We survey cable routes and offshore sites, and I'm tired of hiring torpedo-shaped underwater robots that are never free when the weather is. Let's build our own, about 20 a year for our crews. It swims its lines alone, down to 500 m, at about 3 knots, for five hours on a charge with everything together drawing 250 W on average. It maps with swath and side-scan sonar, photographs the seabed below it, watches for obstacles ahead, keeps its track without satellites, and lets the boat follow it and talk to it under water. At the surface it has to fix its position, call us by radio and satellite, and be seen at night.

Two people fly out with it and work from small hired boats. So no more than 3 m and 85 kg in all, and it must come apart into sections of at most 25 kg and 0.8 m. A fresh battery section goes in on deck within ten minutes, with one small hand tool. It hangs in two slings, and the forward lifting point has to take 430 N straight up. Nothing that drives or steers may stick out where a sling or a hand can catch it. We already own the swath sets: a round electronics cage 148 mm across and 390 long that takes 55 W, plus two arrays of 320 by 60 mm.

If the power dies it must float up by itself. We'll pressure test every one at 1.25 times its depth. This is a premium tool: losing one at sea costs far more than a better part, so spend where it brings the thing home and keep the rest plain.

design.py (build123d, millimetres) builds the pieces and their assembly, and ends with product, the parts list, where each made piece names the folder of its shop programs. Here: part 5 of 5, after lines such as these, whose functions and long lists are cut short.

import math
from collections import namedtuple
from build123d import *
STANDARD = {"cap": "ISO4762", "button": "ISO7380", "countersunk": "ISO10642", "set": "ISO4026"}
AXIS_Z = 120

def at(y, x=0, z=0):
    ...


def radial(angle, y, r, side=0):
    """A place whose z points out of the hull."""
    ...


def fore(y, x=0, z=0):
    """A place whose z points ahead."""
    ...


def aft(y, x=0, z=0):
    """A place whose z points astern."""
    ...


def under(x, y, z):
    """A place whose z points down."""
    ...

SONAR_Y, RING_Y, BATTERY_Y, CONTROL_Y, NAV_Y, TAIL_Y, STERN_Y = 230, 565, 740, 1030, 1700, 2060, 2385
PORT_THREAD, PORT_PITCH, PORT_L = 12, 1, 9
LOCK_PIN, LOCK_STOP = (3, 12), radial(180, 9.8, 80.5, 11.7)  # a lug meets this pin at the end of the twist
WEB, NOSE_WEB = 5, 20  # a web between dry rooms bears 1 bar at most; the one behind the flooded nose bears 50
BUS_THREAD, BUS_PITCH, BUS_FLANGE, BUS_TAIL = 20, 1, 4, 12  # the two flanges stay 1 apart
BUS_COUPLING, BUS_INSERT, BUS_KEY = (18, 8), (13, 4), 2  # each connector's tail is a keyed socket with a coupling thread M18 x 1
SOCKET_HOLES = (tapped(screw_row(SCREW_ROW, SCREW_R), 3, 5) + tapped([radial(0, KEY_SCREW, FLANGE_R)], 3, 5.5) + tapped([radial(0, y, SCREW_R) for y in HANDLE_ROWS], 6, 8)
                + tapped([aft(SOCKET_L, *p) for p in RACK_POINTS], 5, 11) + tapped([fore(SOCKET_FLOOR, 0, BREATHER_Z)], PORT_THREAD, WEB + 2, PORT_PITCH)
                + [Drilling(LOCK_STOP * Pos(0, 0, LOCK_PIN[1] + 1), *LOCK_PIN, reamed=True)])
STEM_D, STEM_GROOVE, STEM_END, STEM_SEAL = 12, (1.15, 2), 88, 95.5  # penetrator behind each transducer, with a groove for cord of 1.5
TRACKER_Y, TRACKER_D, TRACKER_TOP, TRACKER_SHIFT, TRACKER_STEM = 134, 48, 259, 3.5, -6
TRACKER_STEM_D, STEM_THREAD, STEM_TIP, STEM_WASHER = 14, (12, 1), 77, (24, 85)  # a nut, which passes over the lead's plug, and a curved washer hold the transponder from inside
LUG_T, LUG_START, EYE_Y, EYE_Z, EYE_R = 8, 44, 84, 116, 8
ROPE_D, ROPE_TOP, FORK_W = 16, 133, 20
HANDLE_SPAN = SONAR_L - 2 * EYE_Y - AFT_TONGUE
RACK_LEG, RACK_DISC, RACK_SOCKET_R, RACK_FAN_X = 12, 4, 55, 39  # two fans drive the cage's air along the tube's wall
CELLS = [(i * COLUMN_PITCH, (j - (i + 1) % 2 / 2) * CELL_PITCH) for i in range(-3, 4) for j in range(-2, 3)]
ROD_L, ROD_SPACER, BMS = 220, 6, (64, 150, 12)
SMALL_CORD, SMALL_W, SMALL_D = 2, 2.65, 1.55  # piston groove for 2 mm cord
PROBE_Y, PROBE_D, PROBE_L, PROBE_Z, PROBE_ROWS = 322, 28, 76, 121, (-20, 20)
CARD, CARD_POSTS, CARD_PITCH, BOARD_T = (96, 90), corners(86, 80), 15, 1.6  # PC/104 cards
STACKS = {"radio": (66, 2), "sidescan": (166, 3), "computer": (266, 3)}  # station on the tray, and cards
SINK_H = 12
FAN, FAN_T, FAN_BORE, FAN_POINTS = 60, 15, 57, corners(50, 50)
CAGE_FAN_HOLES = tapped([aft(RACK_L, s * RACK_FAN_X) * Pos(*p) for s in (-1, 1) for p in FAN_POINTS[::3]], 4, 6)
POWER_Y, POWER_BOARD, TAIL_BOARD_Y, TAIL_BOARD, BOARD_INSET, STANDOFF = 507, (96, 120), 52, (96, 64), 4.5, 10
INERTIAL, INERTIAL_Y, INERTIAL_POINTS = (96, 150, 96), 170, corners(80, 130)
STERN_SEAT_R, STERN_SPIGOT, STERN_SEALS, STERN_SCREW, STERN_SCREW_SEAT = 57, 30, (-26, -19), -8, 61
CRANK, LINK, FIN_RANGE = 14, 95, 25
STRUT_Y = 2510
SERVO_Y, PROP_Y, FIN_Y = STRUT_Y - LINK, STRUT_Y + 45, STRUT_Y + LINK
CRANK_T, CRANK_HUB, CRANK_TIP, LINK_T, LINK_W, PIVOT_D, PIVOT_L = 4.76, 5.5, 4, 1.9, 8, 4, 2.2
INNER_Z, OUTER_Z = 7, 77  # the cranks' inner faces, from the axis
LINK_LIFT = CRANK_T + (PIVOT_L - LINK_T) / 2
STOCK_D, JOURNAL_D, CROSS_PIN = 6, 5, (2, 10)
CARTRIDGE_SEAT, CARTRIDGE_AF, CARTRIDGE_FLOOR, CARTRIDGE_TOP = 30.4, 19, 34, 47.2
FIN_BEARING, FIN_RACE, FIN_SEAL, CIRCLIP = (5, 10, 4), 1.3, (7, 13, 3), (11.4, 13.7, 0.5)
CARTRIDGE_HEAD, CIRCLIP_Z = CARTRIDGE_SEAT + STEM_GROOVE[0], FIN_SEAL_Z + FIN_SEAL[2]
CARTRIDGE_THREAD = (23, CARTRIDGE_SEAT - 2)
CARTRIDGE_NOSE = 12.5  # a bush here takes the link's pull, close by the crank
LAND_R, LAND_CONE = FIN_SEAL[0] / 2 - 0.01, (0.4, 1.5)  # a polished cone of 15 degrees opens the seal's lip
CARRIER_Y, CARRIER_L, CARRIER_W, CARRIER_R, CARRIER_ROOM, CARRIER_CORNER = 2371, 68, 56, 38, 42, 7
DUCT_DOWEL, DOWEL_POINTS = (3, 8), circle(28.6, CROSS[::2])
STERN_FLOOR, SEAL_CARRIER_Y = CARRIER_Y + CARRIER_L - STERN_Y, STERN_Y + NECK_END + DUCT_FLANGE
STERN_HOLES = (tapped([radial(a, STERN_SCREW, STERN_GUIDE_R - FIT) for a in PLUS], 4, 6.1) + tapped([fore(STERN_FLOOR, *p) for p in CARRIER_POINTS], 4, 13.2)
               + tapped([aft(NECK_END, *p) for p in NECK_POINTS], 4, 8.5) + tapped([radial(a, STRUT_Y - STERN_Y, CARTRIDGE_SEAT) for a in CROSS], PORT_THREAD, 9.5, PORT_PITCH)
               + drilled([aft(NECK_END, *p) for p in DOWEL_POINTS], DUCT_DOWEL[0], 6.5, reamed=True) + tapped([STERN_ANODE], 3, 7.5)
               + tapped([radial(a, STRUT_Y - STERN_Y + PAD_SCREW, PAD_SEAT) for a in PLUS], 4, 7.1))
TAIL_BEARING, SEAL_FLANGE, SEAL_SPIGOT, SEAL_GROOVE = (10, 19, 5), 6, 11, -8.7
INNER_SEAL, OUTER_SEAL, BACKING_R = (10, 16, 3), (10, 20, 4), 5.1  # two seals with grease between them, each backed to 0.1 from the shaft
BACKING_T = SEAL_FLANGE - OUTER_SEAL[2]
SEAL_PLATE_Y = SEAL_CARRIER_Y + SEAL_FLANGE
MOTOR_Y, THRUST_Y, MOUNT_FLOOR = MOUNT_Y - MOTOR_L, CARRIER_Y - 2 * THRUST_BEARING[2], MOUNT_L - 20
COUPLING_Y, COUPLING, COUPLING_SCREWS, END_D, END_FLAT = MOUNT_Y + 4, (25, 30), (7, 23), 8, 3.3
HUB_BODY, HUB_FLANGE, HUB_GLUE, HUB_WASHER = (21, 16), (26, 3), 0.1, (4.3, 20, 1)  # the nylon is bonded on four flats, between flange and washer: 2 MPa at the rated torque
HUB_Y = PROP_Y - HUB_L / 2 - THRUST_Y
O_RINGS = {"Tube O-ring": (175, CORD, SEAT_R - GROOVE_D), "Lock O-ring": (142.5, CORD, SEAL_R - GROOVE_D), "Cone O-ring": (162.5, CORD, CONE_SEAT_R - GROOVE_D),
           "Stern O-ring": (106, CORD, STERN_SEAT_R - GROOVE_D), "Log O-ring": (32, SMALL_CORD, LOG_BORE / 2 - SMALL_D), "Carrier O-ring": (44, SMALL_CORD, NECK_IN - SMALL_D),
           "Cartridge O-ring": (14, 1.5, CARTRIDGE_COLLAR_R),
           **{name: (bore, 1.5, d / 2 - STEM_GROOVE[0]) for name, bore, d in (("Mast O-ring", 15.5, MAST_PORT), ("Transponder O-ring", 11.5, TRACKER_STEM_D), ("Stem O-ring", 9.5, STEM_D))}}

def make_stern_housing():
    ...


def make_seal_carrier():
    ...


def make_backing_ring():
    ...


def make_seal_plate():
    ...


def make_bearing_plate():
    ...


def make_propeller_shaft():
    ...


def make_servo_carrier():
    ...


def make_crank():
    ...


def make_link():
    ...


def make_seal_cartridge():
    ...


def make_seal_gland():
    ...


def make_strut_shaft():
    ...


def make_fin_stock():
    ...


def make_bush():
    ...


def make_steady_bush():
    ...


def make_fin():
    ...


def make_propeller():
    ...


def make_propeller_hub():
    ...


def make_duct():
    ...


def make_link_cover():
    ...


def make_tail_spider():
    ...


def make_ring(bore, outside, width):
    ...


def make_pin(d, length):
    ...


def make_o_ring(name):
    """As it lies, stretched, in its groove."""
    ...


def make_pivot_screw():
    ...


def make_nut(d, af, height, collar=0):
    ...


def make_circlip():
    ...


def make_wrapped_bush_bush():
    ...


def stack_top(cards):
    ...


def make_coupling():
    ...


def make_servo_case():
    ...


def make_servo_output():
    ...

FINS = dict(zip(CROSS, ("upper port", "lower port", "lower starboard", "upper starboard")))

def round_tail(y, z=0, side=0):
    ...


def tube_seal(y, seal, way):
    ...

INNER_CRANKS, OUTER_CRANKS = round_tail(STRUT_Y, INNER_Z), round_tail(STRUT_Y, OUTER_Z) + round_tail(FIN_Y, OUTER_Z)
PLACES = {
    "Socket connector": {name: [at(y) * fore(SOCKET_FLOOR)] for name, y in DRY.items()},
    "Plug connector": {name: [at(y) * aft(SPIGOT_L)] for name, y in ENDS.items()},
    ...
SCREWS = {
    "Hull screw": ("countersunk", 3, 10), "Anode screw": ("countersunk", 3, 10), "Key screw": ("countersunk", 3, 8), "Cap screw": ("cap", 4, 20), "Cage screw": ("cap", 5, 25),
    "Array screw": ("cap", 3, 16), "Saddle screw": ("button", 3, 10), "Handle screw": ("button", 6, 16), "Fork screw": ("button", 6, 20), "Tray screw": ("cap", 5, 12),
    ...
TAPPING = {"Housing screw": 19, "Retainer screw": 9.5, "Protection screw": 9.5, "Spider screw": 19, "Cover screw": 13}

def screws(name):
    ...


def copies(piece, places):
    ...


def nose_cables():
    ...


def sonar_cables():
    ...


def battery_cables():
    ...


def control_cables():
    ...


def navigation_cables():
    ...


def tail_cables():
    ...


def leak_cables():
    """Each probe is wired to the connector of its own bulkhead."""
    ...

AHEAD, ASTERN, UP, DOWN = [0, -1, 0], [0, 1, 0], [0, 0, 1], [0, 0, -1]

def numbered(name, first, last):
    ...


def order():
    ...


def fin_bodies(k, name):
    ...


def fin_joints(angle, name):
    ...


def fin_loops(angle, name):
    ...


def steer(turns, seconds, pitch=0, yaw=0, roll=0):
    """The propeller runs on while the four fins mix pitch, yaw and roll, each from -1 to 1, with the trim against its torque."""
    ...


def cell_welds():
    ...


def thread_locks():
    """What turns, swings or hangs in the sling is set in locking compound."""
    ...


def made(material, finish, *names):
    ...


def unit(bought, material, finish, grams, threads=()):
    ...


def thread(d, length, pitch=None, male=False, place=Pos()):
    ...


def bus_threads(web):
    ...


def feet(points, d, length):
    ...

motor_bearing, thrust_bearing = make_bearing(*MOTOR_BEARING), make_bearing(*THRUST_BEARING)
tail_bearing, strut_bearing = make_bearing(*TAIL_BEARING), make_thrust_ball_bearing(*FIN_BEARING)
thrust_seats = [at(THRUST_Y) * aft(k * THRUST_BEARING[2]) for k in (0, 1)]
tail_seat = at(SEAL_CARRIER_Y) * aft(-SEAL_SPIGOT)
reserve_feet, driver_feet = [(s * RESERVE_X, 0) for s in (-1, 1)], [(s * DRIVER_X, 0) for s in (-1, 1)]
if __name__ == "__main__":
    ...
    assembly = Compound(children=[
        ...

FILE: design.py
        at(COUPLING_Y) * make_coupling(),  # Coupling-1
        at(THRUST_Y) * make_propeller_shaft(),  # Propeller shaft-1
        at(THRUST_Y) * fore(0) * make_nut(10, 16, 5),  # Shaft nut-1
        *copies(thrust_bearing[0], thrust_seats),  # Thrust bearing inner
        *copies(thrust_bearing[1], thrust_seats),  # Thrust bearing outer
        at(CARRIER_Y) * aft(0) * make_bearing_plate(),  # Bearing plate-1
        at(STERN_Y) * make_stern_housing(),  # Stern housing-1
        *copies(make_o_ring("Stern O-ring"), [tube_seal(STERN_Y, y, 1) for y in STERN_SEALS]),  # Stern O-ring
        at(SEAL_CARRIER_Y) * make_seal_carrier(),  # Seal carrier-1
        at(SEAL_CARRIER_Y) * aft(SEAL_GROOVE + SMALL_W / 2) * make_o_ring("Carrier O-ring"),  # Carrier O-ring-1
        tail_seat * tail_bearing[0],  # Tail bearing inner-1
        tail_seat * tail_bearing[1],  # Tail bearing outer-1
        at(SEAL_CARRIER_Y) * aft(-INNER_SEAL[2]) * make_ring(*INNER_SEAL),  # Inner propeller seal-1
        at(SEAL_CARRIER_Y) * aft(0) * make_backing_ring(),  # Backing ring-1
        at(SEAL_CARRIER_Y) * aft(BACKING_T) * make_ring(*OUTER_SEAL),  # Propeller seal-1
        at(SEAL_PLATE_Y) * aft(0) * make_seal_plate(),  # Seal plate-1
        at(PROP_Y) * make_propeller(),  # Propeller-1
        at(THRUST_Y + HUB_Y) * make_propeller_hub(),  # Propeller hub-1
        *copies(make_ring(*HUB_WASHER), PLACES["Propeller washer"]),  # Propeller washer
        *screws("Stern screw"),  # Stern screw
        *screws("Carrier screw"),  # Carrier screw
        *screws("Plate screw"),  # Plate screw
        *screws("Coupling screw"),  # Coupling screw
        *screws("Motor screw"),  # Motor screw
        *screws("Propeller screw"),  # Propeller screw

        at(CARRIER_Y) * Rot(0, 45, 0) * make_servo_carrier(),  # Servo carrier-1
        *copies(make_servo_case(), round_tail(SERVO_Y)),  # Servo case
        *copies(make_servo_output(), round_tail(SERVO_Y, INNER_Z)),  # Servo output
        *copies(make_link(), round_tail(SERVO_Y, INNER_Z + LINK_LIFT, CRANK) + round_tail(STRUT_Y, OUTER_Z + LINK_LIFT, CRANK)),  # Link
        *copies(make_crank(), INNER_CRANKS + OUTER_CRANKS),  # Crank
        *copies(make_pivot_screw(), PLACES["Pivot screw"]),  # Pivot screw
        *copies(make_ring(1.2, *CROSS_PIN), PLACES["Cross pin"]),  # Cross pin
        *copies(make_seal_cartridge(), round_tail(STRUT_Y)),  # Seal cartridge
        *copies(make_wrapped_bush_bush(), round_tail(STRUT_Y, CARTRIDGE_NOSE)),  # Cartridge bush
        *copies(make_o_ring("Cartridge O-ring"), round_tail(STRUT_Y, (CARTRIDGE_SEAT + CARTRIDGE_HEAD) / 2)),  # Cartridge O-ring
        *copies(strut_bearing[0], round_tail(STRUT_Y, CARTRIDGE_FLOOR + FIN_RACE)),  # Strut bearing inner
        *copies(strut_bearing[1], round_tail(STRUT_Y, CARTRIDGE_FLOOR)),  # Strut bearing outer
        *copies(make_seal_gland(), PLACES["Seal gland"]),  # Seal gland
        *copies(make_ring(2 * LAND_R, *FIN_SEAL[1:]), PLACES["Strut shaft seal"]),  # Strut shaft seal
        *copies(make_circlip(), PLACES["Circlip"]),  # Circlip
        *copies(make_strut_shaft(), round_tail(STRUT_Y)),  # Strut shaft
        at(STRUT_Y) * make_duct(),  # Duct-1
        *copies(make_pin(*DUCT_DOWEL), PLACES["Duct dowel"]),  # Duct dowel
        *copies(make_steady_bush(), PLACES["Steady bush"]),  # Steady bush
        *copies(make_link_cover(), round_tail(STRUT_Y)),  # Link cover
        at(FIN_Y) * make_tail_spider(),  # Tail spider-1
        *copies(make_bush(), PLACES["Bush"]),  # Bush
        *copies(make_fin_stock(), round_tail(FIN_Y)),  # Fin stock
        *copies(make_fin(), round_tail(FIN_Y)),  # Fin
        *screws("Servo screw"),  # Servo screw
        *screws("Duct screw"),  # Duct screw
        *screws("Pad screw"),  # Pad screw
        *screws("Spider screw"),  # Spider screw
        *screws("Fin screw"),  # Fin screw
        *screws("Cover screw"),  # Cover screw
    ])

    ALLOY, STAINLESS, YELLOW, ANODISED, BLACK = "aluminium 6061-T6", "stainless steel 316", "#f7d511 paint", "#26282c anodised aluminium", "black plastic"
    BUS = "coaxial blind-mate bus connector, 12 sprung ring contacts with 0.3 float, 100 V 30 A, M20 x 1 with face seal, keyed socket M18 x 1 behind"
    MODEM = "self-contained acoustic modem and tracking transponder 48 x 154, penetrator 14 with M12 x 1, lead with M8 plug, RS-485, 18 to 75 V, 1 W listening"
    MOTOR = "frameless torque motor 85 x 23, bore 51, 2.4 N m, Hall sensors"
    SERVO = "low-profile digital servo 40 x 20 x 25 with aluminium arm, metal gears 250:1, magnetic sensor, 6 V, 1 N m rated, 1.4 N m and 1.2 A peak"
    COOLER, THRUST, STRUT = "axial fan 60 x 60 x 15, 12 V, 28 m3/h", "angular-contact ball bearing 7000, 10 x 26 x 8", "grooved thrust ball bearing F5-10M, 5 x 10 x 4, static rating 830 N"
    port_thread, card_feet = [thread(PORT_THREAD, PORT_L, PORT_PITCH, male=True)], feet(CARD_POSTS, 3, 7)
    pieces = {
        **made(ALLOY, YELLOW, "Sonar tube", "Transponder tube", "Battery tube", "Control tube", "Navigation tube", "Tail housing", "Tail cone"),
        **made(ALLOY, ANODISED, "Joining ring", "Socket bulkhead", "Plug bulkhead", "Nose bulkhead", "Mast foot", "Mast stem", "Stern housing", "Seal carrier"),
        **made(ALLOY, "aluminium", "Navigation frame", "End shield", "Motor housing", "Motor mount", "Servo carrier"),
        **made("aluminium 5052-H32", "aluminium", "Control tray", "Tail tray"),
        **made(STAINLESS, "stainless steel", "Lock key", "Camera retainer", "Front handle foot", "Aft handle foot", "Long trim strip", "Short trim strip", "Trim weight", "Propeller shaft", "Bearing plate", "Seal plate",
               "Propeller hub", "Crank", "Seal cartridge", "Strut shaft", "Fin stock"),
        **made("mild steel S235", "zinc steel", "Keel bar"),
        **made("phosphor bronze", "bronze", "Link", "Seal gland", "Backing ring"),
        **made("aluminium 7075-T6", "aluminium", "Rotor shaft"),
        **made("copper", "copper", "Bus plate", "End strip"),
        **made("acetal (POM)", "white plastic", "Nose cap", "Bush", "Steady bush", "Rack yoke"),
        **made("acrylic", "clear", "Beacon base", "Beacon dome"),
        **made("PA12", YELLOW, "Nose shell"),
        **made("PA12", "#f5930a paint", "Mast"),
        **made("PA12", "#3c4760 paint", "Log fairing"),
        **made("PA12", BLACK, "Camera housing", "Array saddle", "Transponder saddle", "Cell holder", "Probe clip", "Propeller", "Duct", "Link cover", "Tail spider", "Fin", "Stem washer", "Loom clip"),
        **made("FR4", "green plastic", "Power board", "Tail board", "Leak probe"),
        **made("FR4", BLACK, "Light board"),
        **{name: {"bought": f"{STANDARD[kind]} M{d}x{length}", "material": STAINLESS, "finish": "stainless steel"} for name, (kind, d, length) in SCREWS.items()},
        **{name: {"bought": f"TAPPING 2.9x{length}", "material": STAINLESS, "finish": "stainless steel"} for name, length in TAPPING.items()},
        **{name: {"bought": f"ORING {bore}x{cord}"} for name, (bore, cord, _) in O_RINGS.items()},
        **{name: {"bought": f"ISO2338 {d}x{length}", "material": STAINLESS} for name, (d, length) in (("Stop pin", LOCK_PIN), ("Duct dowel", DUCT_DOWEL))},
        "Battery rod": {"bought": f"ROD M5x{ROD_L}"}, "Rod nut": {"bought": "ISO7040 M5"}, "Shaft nut": {"bought": "ISO4035 M10x0.75"}, "Stem nut": {"bought": "ISO4035 M12x1"},
        "Weight insert": {"bought": "INSERT M5x7"}, "Standoff": {"bought": f"STANDOFF M3x{STANDOFF}"}, "Heel pin": {"bought": "ISO2338 4x16", "material": STAINLESS}, "Log dowel": {"bought": "ISO2338 5x16"},
        "Motor bearing inner": {"bought": "BEARING 6001"}, "Motor bearing outer": {"bought": "BEARING 6001"},
        **dict.fromkeys(("Tail bearing inner", "Tail bearing outer"), {"bought": "BEARING 6800", "material": "stainless steel 420"}),
        "Thrust bearing inner": unit(THRUST, "bearing steel 100Cr6", "steel", 6), "Thrust bearing outer": unit(THRUST, "bearing steel 100Cr6", "steel", 13),
        "Strut bearing inner": unit(STRUT, "stainless steel 420", "steel", 0.8), "Strut bearing outer": unit(STRUT, "stainless steel 420", "steel", 0.5),
        "Propeller washer": unit("mudguard washer 4.3 x 20 x 1, A4", STAINLESS, "stainless steel", 2.4),
        "Cross pin": unit("slotted spring pin ISO 8752 2 x 10, stainless", "stainless spring steel 301", "stainless steel", 0.15),
        "Pivot screw": unit("low-head shoulder screw 4 x 2.2, M3, hexagon socket 2, A4", STAINLESS, "stainless steel", 0.8, [thread(3, 4, male=True)]),
        "Circlip": {**unit("spiral retaining ring without lugs, for a bore of 13, 0.5 thick, stainless", "stainless spring steel 301", "stainless steel", 0.17), "flexible": True},
        "Cartridge bush": unit("wrapped composite bush 5 x 7 x 5", "mild steel strip with sintered bronze and PTFE lining", "tin-plated steel", 0.71),
        "Keel spacer": unit("aluminium round spacer M4 x 10, plain, outside 8", "aluminium", "plain aluminium", 0.96),
        "Wave washer": {**unit("wave spring washer for bearing 6001, 27.6 x 23 x 0.3, 40 N", "spring steel", "bright steel", 0.431), "flexible": True},
        "Breather": unit("screw-in membrane vent M12 x 1, 4 l/min of air at 70 mbar, passes water from 0.3 bar", "PA6", BLACK, 2, [thread(PORT_THREAD, WEB, PORT_PITCH, male=True)]),
        **{name: unit(f"spring-energised PTFE rotary shaft seal {d} x {outside} x {width}, 100 bar", "PTFE", BLACK, grams)
           for name, (d, outside, width), grams in (("Propeller seal", OUTER_SEAL, 2.4), ("Inner propeller seal", INNER_SEAL, 0.9), ("Strut shaft seal", FIN_SEAL, 0.7))},
        "Grommet": unit("open grommet, hole 7, bore 4, for 3 mm sheet", "rubber", "black rubber", 0.3),
        "Anode": unit("zinc button anode 16 x 3.5", "zinc", "zinc", 4.4),
        "Socket connector": unit(f"{BUS}, socket", "brass C360", "gold", 55, bus_threads(WEB)),
        "Plug connector": unit(f"{BUS}, plug", "brass C360", "gold", 60, bus_threads(WEB)),
        "Nose connector": unit(f"{BUS}, plug, potted for 100 bar", STAINLESS, "stainless steel", 90, bus_threads(NOSE_WEB)),
        **{name: unit(f"keyed cable plug with coupling nut M18 x 1, 12 contacts, 100 V 30 A, {kind}", "PBT-GF30 V0", BLACK, 16, [thread(*BUS_COUPLING, BUS_PITCH)])
           for name, kind in (("Harness plug", "straight"), ("Angled harness plug", "angled"), ("Nose harness plug", "moulded for 100 bar"))},
        "Obstacle sonar": unit("obstacle sonar 500 kHz, flanged, with moulded subsea plug, 18 to 75 V, 2 W", "acetal (POM)", BLACK, 260),
        "Camera": unit("subsea camera 28 x 62, with moulded subsea plug, 18 to 75 V, 2 W", ALLOY, ANODISED, 90),
        "Camera window": unit("glass window 22 x 4", "glass", "clear", 3.7),
        "Swath electronics": unit("swath sonar electronics, card cage 148 x 390, 36 to 75 V, 55 W, with 3 A input fuse, fan outputs and a through port for the transponder", "FR4", "#2f6b45 plastic", 2600,
                                  [thread(4, RACK_DISC, place=hole.place) for hole in CAGE_FAN_HOLES]),
        "Swath array": unit("swath sonar array 500 kHz, 320 x 60, with penetrator and lead with M8 plug", "piezoceramic in polyurethane", BLACK, 700),
        "Side-scan bar": unit("side-scan transducer 370 x 54, with penetrator and lead with M8 plug", "piezoceramic in polyurethane", BLACK, 600),
        "Transponder": unit(MODEM, ALLOY, BLACK, 560, [thread(STEM_THREAD[0], STEM_END - STEM_TIP, STEM_THREAD[1], True, Pos(0, TRACKER_STEM - TRACKER_SHIFT, STEM_END))]),
        "Transponder button": unit(MODEM, "acetal (POM)", "#d81e1e plastic", 0.2),
        "Seabed lamp": unit("subsea LED lamp 30 x 14, M12 x 1 with face seal, 100 bar, 18 to 75 V, 20 W, 2400 lm over 90 degrees, switched by RS-485", ALLOY, ANODISED, 35, port_thread),
        "Rope handle": unit("sleeved wire-rope lifting handle 16, with swaged forks M6", STAINLESS, "#e8dcc0 plastic", 130,
                            [thread(6, 5.8, place=Pos(-FORK_W / 2, s * HANDLE_SPAN / 2, EYE_Z) * Rot(0, -90, 0)) for s in (-1, 1)]),
        "Cell": unit("lithium-ion cell 21700, button top, 3.6 V 5 Ah", "nickel-plated steel", "#3a7fc4 plastic", 69),
        "Rod spacer": unit(f"insulating sleeve 10 x 5.3 x {ROD_SPACER}", "PA6", "white plastic", 0.5),
        "Thermistor": unit("NTC thermistor 10 k, disc 5", "ceramic", BLACK, 0.2),
        "Battery protection": unit("battery protection unit (BMS) 14S 30 A with 13 sense inputs, balancing, two thermistor inputs, charge gauge on RS-485, enable input and 30 A fuse", "FR4", "#2f6b45 plastic", 170),
        "Radio unit": unit("PC/104 stack: wireless network, satellite modem and positioning receiver, 8 to 18 V, 6 W sending, 0.5 W between calls", "FR4", "#2f6b45 plastic", 240, card_feet),
        "Side-scan electronics": unit("PC/104 stack: side-scan sonar electronics, 12 V 8 W", "FR4", "#2f6b45 plastic", 340, card_feet),
        "Computer": unit("PC/104 stack: computer with storage, network switch and heat sink, 12 V 15 W", "FR4", "#2f6b45 plastic", 430,
                         card_feet + [thread(4, 7, place=Pos(x, y, stack_top(STACKS["computer"][1]) + SINK_H)) for x, y in FAN_POINTS]),
        "Fan frame": unit(COOLER, "PBT-GF30", BLACK, 24.4), "Fan rotor": unit(COOLER, "PBT-GF30", "dark grey plastic", 16.8),
        "Reserve battery": unit("cased LiFePO4 battery 9.6 V 3.3 Ah with 12 V 1 A charger, protection, thermistor and resettable fuse", "ABS", "#3a7fc4 plastic", 320, feet(reserve_feet, 3, 7.5)),
        "Mast feed-through": unit("potted feed-through M12 x 1, three coaxial and two power contacts, face seal", STAINLESS, "stainless steel", 16, port_thread),
        "Mast potting": unit("two-part polyurethane potting resin", "polyurethane resin", "#f5930a plastic", 40),
        **{name: unit("two-part syntactic epoxy potting resin, filled with microballoons, 0.45 g/cm3, for 1000 m", "epoxy resin", "white plastic", grams) for name, grams in (("Nose foam", 735), ("Mast foam", 345))},
        "Lead coupler": unit("panel coupler M12 x 1 with two keyed M8 sockets, 100 V", "brass C360", "nickel", 11, port_thread),
        "Mast coupler": unit("panel coupler M12 x 1 with two keyed sockets, three coaxial and two power contacts", "brass C360", "nickel", 11, port_thread),
        "Charge port": unit("capped subsea charge socket M12 x 1, 100 V 10 A, face seal", STAINLESS, "#8a3a1c plastic", 14, port_thread),
        "Data port": unit("capped subsea network socket M12 x 1, face seal", STAINLESS, "#8a3a1c plastic", 14, port_thread),
        "Probe socket": unit("subsea socket M12 x 1 with angled plug, 4 pins, face seal", STAINLESS, "dark grey plastic", 18, port_thread),
        "Depth sensor": unit("pressure sensor 100 bar in an insulating plug M12 x 1, face seal", STAINLESS, "dark grey plastic", 18, port_thread),
        "Main switch": unit("sealed magnetic main switch M12 x 1, three poles, 100 V 2 A, face seal", "acetal (POM)", "#f7d511 plastic", 16, port_thread),
        "Relief valve": unit("pressure relief valve with vacuum test port, M12 x 1, face seal", STAINLESS, "dark grey plastic", 11, port_thread),
        "Wireless aerial": unit("sleeve dipole antenna 2.4 GHz, 9 x 50", "ABS", BLACK, 5),
        "Satellite aerial": unit("helical satellite antenna 1.6 GHz, 13 x 44", "ABS", BLACK, 11),
        "Positioning aerial": unit("active GNSS antenna 15 x 15 x 6.5 with its own ground plane, coaxial lead, limiter and satellite-band filter", "ceramic", "#c9b99a plastic", 6),
        "Sound speed probe": unit("sound speed probe 28 x 76, 12 V", "acetal (POM)", "white plastic", 85, [thread(3, 7, place=under(0, y, -PROBE_D / 2)) for y in PROBE_ROWS]),
        "Inertial unit": unit("ring-laser inertial navigation unit, 18 to 75 V, 15 W", ALLOY, "#8a8f96 paint", 2400, feet(INERTIAL_POINTS, 5, 12.5)),
        "Doppler log": unit("Doppler velocity log 1 MHz, four beams, 24 V 4 W", ALLOY, "#3c4760 paint", 540),
        "Motor driver": unit("brushless motor driver 100 V, 15 A, 30 A peak, Hall inputs, set to coast without braking", ALLOY, ANODISED, 140, feet(driver_feet, 3, 7.5)),
        "Motor stator": unit(MOTOR, "laminated silicon steel", "steel", 290.6), "Motor windings": unit(MOTOR, "copper, potted", "copper", 170),
        "Motor rotor": unit(MOTOR, "steel ring with neodymium magnets", "nickel", 191.2), "Motor leads": unit(MOTOR, "copper wire in ptfe, glass-epoxy board", "green", 3.52),
        "Coupling": unit("bellows coupling 25 x 30, bores 8, 4 N m", ALLOY, "aluminium", 32, [thread(5, 8.5, place=radial(0, y, COUPLING[0] / 2)) for y in COUPLING_SCREWS]),
        "Servo case": unit(SERVO, ALLOY, "#d9661f plastic", 47), "Servo output": unit(SERVO, ALLOY, "aluminium", 4, [thread(3, CRANK_T, place=Pos(CRANK, 0, CRANK_T))]),
    }
    pieces["Hull screw"]["finish"], pieces["Cone screw"]["finish"] = "blackened steel", YELLOW
    pieces["Socket bulkhead"]["threads"] = [thread(5, hole.thread, place=hole.place) for hole in SOCKET_HOLES if hole.d == 5]
    pieces["Seal cartridge"]["threads"] = [thread(PORT_THREAD, CARTRIDGE_THREAD[1] - CARTRIDGE_THREAD[0], PORT_PITCH, True, Pos(0, 0, CARTRIDGE_THREAD[1]))]
    pieces["Stern housing"]["threads"] = [thread(PORT_THREAD, 7, PORT_PITCH, place=hole.place) for hole in STERN_HOLES if hole.d == PORT_THREAD]

    product = {
        "name": "Modular survey AUV",
        "yearly": 20,
        "pieces": pieces,
        "bodies": {
            "hull": [],  # with the twist locks, which turn only when modules are joined, and the fans' rotors
            "propeller": ["Propeller-1", "Propeller hub-1", "Propeller shaft-1", "Propeller washer-1", "Propeller screw-1", "Shaft nut-1", "Coupling-1", "Rotor shaft-1", "Motor rotor-1", "Tail bearing inner-1",
                          *[f"{name}-{k}" for name in ("Coupling screw", "Motor bearing inner", "Thrust bearing inner") for k in (1, 2)]],
            **{body: names for k, name in enumerate(FINS.values(), 1) for body, names in fin_bodies(k, name).items()}},

        "joins": [
            *[[a + "-1", b + "-1", "glue"] for a, b in (
                ("Motor stator", "Motor housing"), ("Motor rotor", "Rotor shaft"), ("Mast", "Mast stem"), ("Beacon base", "Mast"), ("Beacon dome", "Beacon base"),
                ("Light board", "Beacon base"), ("Positioning aerial", "Light board"), ("Wireless aerial", "Mast"), ("Satellite aerial", "Mast"), ("Camera window", "Camera"), ("Mast potting", "Mast"),
                ("Heel pin", "Mast"), ("Mast foam", "Mast"), ("Nose foam", "Nose shell"), ("Propeller hub", "Propeller"), ("Tail bearing outer", "Seal carrier"))],
            *thread_locks(),
            *[[f"Leak probe-{k}", wall, "glue"] for k, wall in enumerate(numbered("Socket bulkhead", 1, 5) + numbered("Plug bulkhead", 1, 4) + ["Stern housing-1"], 1)],
            *[[f"Cell-{n + 1}", f"Cell holder-{n // len(CELLS) + 1}", "glue"] for n in range(2 * len(CELLS))],
            *[[f"Thermistor-{k}", f"Cell holder-{k}", "glue"] for k in (1, 2)],
            *[[clip, "Control tube-1", "glue"] for clip in numbered("Loom clip", 1, 4)],
            *[[f"Stop pin-{k}", f"Socket bulkhead-{k}", "press"] for k in range(1, 6)],
            *[[piece, "Stern housing-1", "press"] for piece in ("Duct-1", "Duct dowel-1", "Duct dowel-2")],
            *[[f"Standoff-{k}", "Control tray-1" if k <= 4 else "Tail tray-1", "press"] for k in range(1, 9)],  # clinched
            *[[f"Bush-{k}", "Duct-1" if k <= 4 else "Tail spider-1", "press"] for k in range(1, 9)],
            *[[bush, "Duct-1", "press"] for bush in numbered("Steady bush", 1, 4)],
            *[[f"Cartridge bush-{k}", f"Seal cartridge-{k}", "press"] for k in range(1, 5)],
            *[[f"Cross pin-{k}", f"Crank-{k}", "press"] for k in range(1, 13)],
            *[[f"Weight insert-{k}", "Nose shell-1", "press"] for k in (1, 2)],  # knurled and set with heat
            *[[f"Log dowel-{k}", "Doppler log-1", "press"] for k in (1, 2)],
            *cell_welds()],
        "joints": [{"name": "propeller", "type": "hinge", "on": "hull", "moves": "propeller", "at": [0, PROP_Y, AXIS_Z], "axis": ASTERN},
                   *[joint for angle, name in FINS.items() for joint in fin_joints(angle, name)]],
        "loops": [loop for angle, name in FINS.items() for loop in fin_loops(angle, name)],
        "drives": [{"joint": "propeller", "by": ["Motor stator-1", "Motor rotor-1"], "rated": 2.4, "peak": 4, "speed": 1600 * 6},  # the driver limits the peak to the coupling's rating
                   # Each servo turns its own hinge, and the fin through the two links at 1:1
                   *[{"joint": f"{name} fin", "by": [f"Servo case-{k}", f"Servo output-{k}"], "rated": 1, "peak": 1.3, "speed": 60} for k, name in enumerate(FINS.values(), 1)]],
        "balances": True,  # it swims
        # Battery line, 50.4 V (58.8 V when full) 30 A: cells, protection unit with its 30 A fuse and a lead from each of the pack's 15 nodes,
        #   then the orange cable ahead to the swath electronics (own fuse; feeds arrays and two fans) and aft to the power board.
        #   The orange cable also carries network, serial pair, leak line, enable line and the fused lines below through the locks; the protection unit reports its charge on the serial pair.
        #   Each module's harness ends in a keyed plug at each bulkhead, behind a service loop at the aft one.
        #   In the control module network and serial pair go through the computer (green), and the leak line to the watchdog (white).
        # Main switch: one pole each for the protection unit's enable line, the drive rail and the reserve battery.
        # Drive rail, 50.4 V, fuse 20 A (80 V, breaks 1000 A): switched on the power board, on to the tail board and the motor driver (three phases and Hall lead to the stator). At peak it takes 16 A, 19.5 A on a low pack.
        #   It stays off until the computer arms it, and the main switch or the watchdog cuts it; propeller and fins stop, the vehicle floats up, and all else stays on.
        #   A cut at peak current lifts it to 62 V; the driver lets the motor coast, each board has a suppressor diode, and every converter and unit bears 75 V or more.
        # Servo rail, 6 V 5 A: made from the drive rail on the tail board; one lead and socket for each servo.
        # Fused lines from the power board, 50.4 V, unswitched: 1 A aft to the inertial unit (which feeds the log), 2 A to the transponder, modem and seabed lamp (which the computer lights by the serial pair), 0.25 A to camera and obstacle sonar.
        #   Only this last line and the network enter the flooded nose; a resistor holds a short on it to 25 A. The other fuses break 1500 A, and the pack gives about 840.
        # Hotel rail, 12 V 4 A: made on the power board behind its own 2 A fuse; blue cable to computer (fan, depth sensor, probe, data port), side-scan and radio, and to the reserve battery's charger.
        # Reserve rail, 9.6 V: reserve battery or hotel rail, by diodes, to the watchdog, the radio and, by a 0.25 A fuse, the beacon. 32 Wh last a day with a call every ten minutes.
        # Charge port, 5 A: by a fuse and blocking diodes on the power board, so that its pins are dead.
        # Leak line: a probe in the bilge at each end of every dry room. A lock's room drains onto the one behind it. A wet one cuts nothing: the computer aborts, and drives the vehicle up under power.
        "cables": [*nose_cables(), *sonar_cables(), *battery_cables(), *control_cables(), *navigation_cables(), *tail_cables(), *leak_cables()],
        "order": order(),
        "show": [{"light": True, "seconds": 0.4}, steer(1, 0.6), steer(2.3, 0.8, pitch=1), steer(3.6, 0.8, pitch=-1), steer(4.9, 0.8, yaw=1), steer(6.2, 0.8, yaw=-1),
                 steer(7.5, 0.8, roll=1), steer(8.8, 0.8, roll=-1), steer(10, 0.7)],
        "spec": {"grams": 77000, "size": [None, 2655, None], "volts": 50.4, "watts": 250, "run_hours": 5, "ip": 68,
                 "loads": [{"on": "Rope handle-1", "newtons": 430, "way": UP}, {"joint": "propeller", "newton_metres": 2.4}, {"joint": "upper port fin", "newton_metres": 1}]},
    }
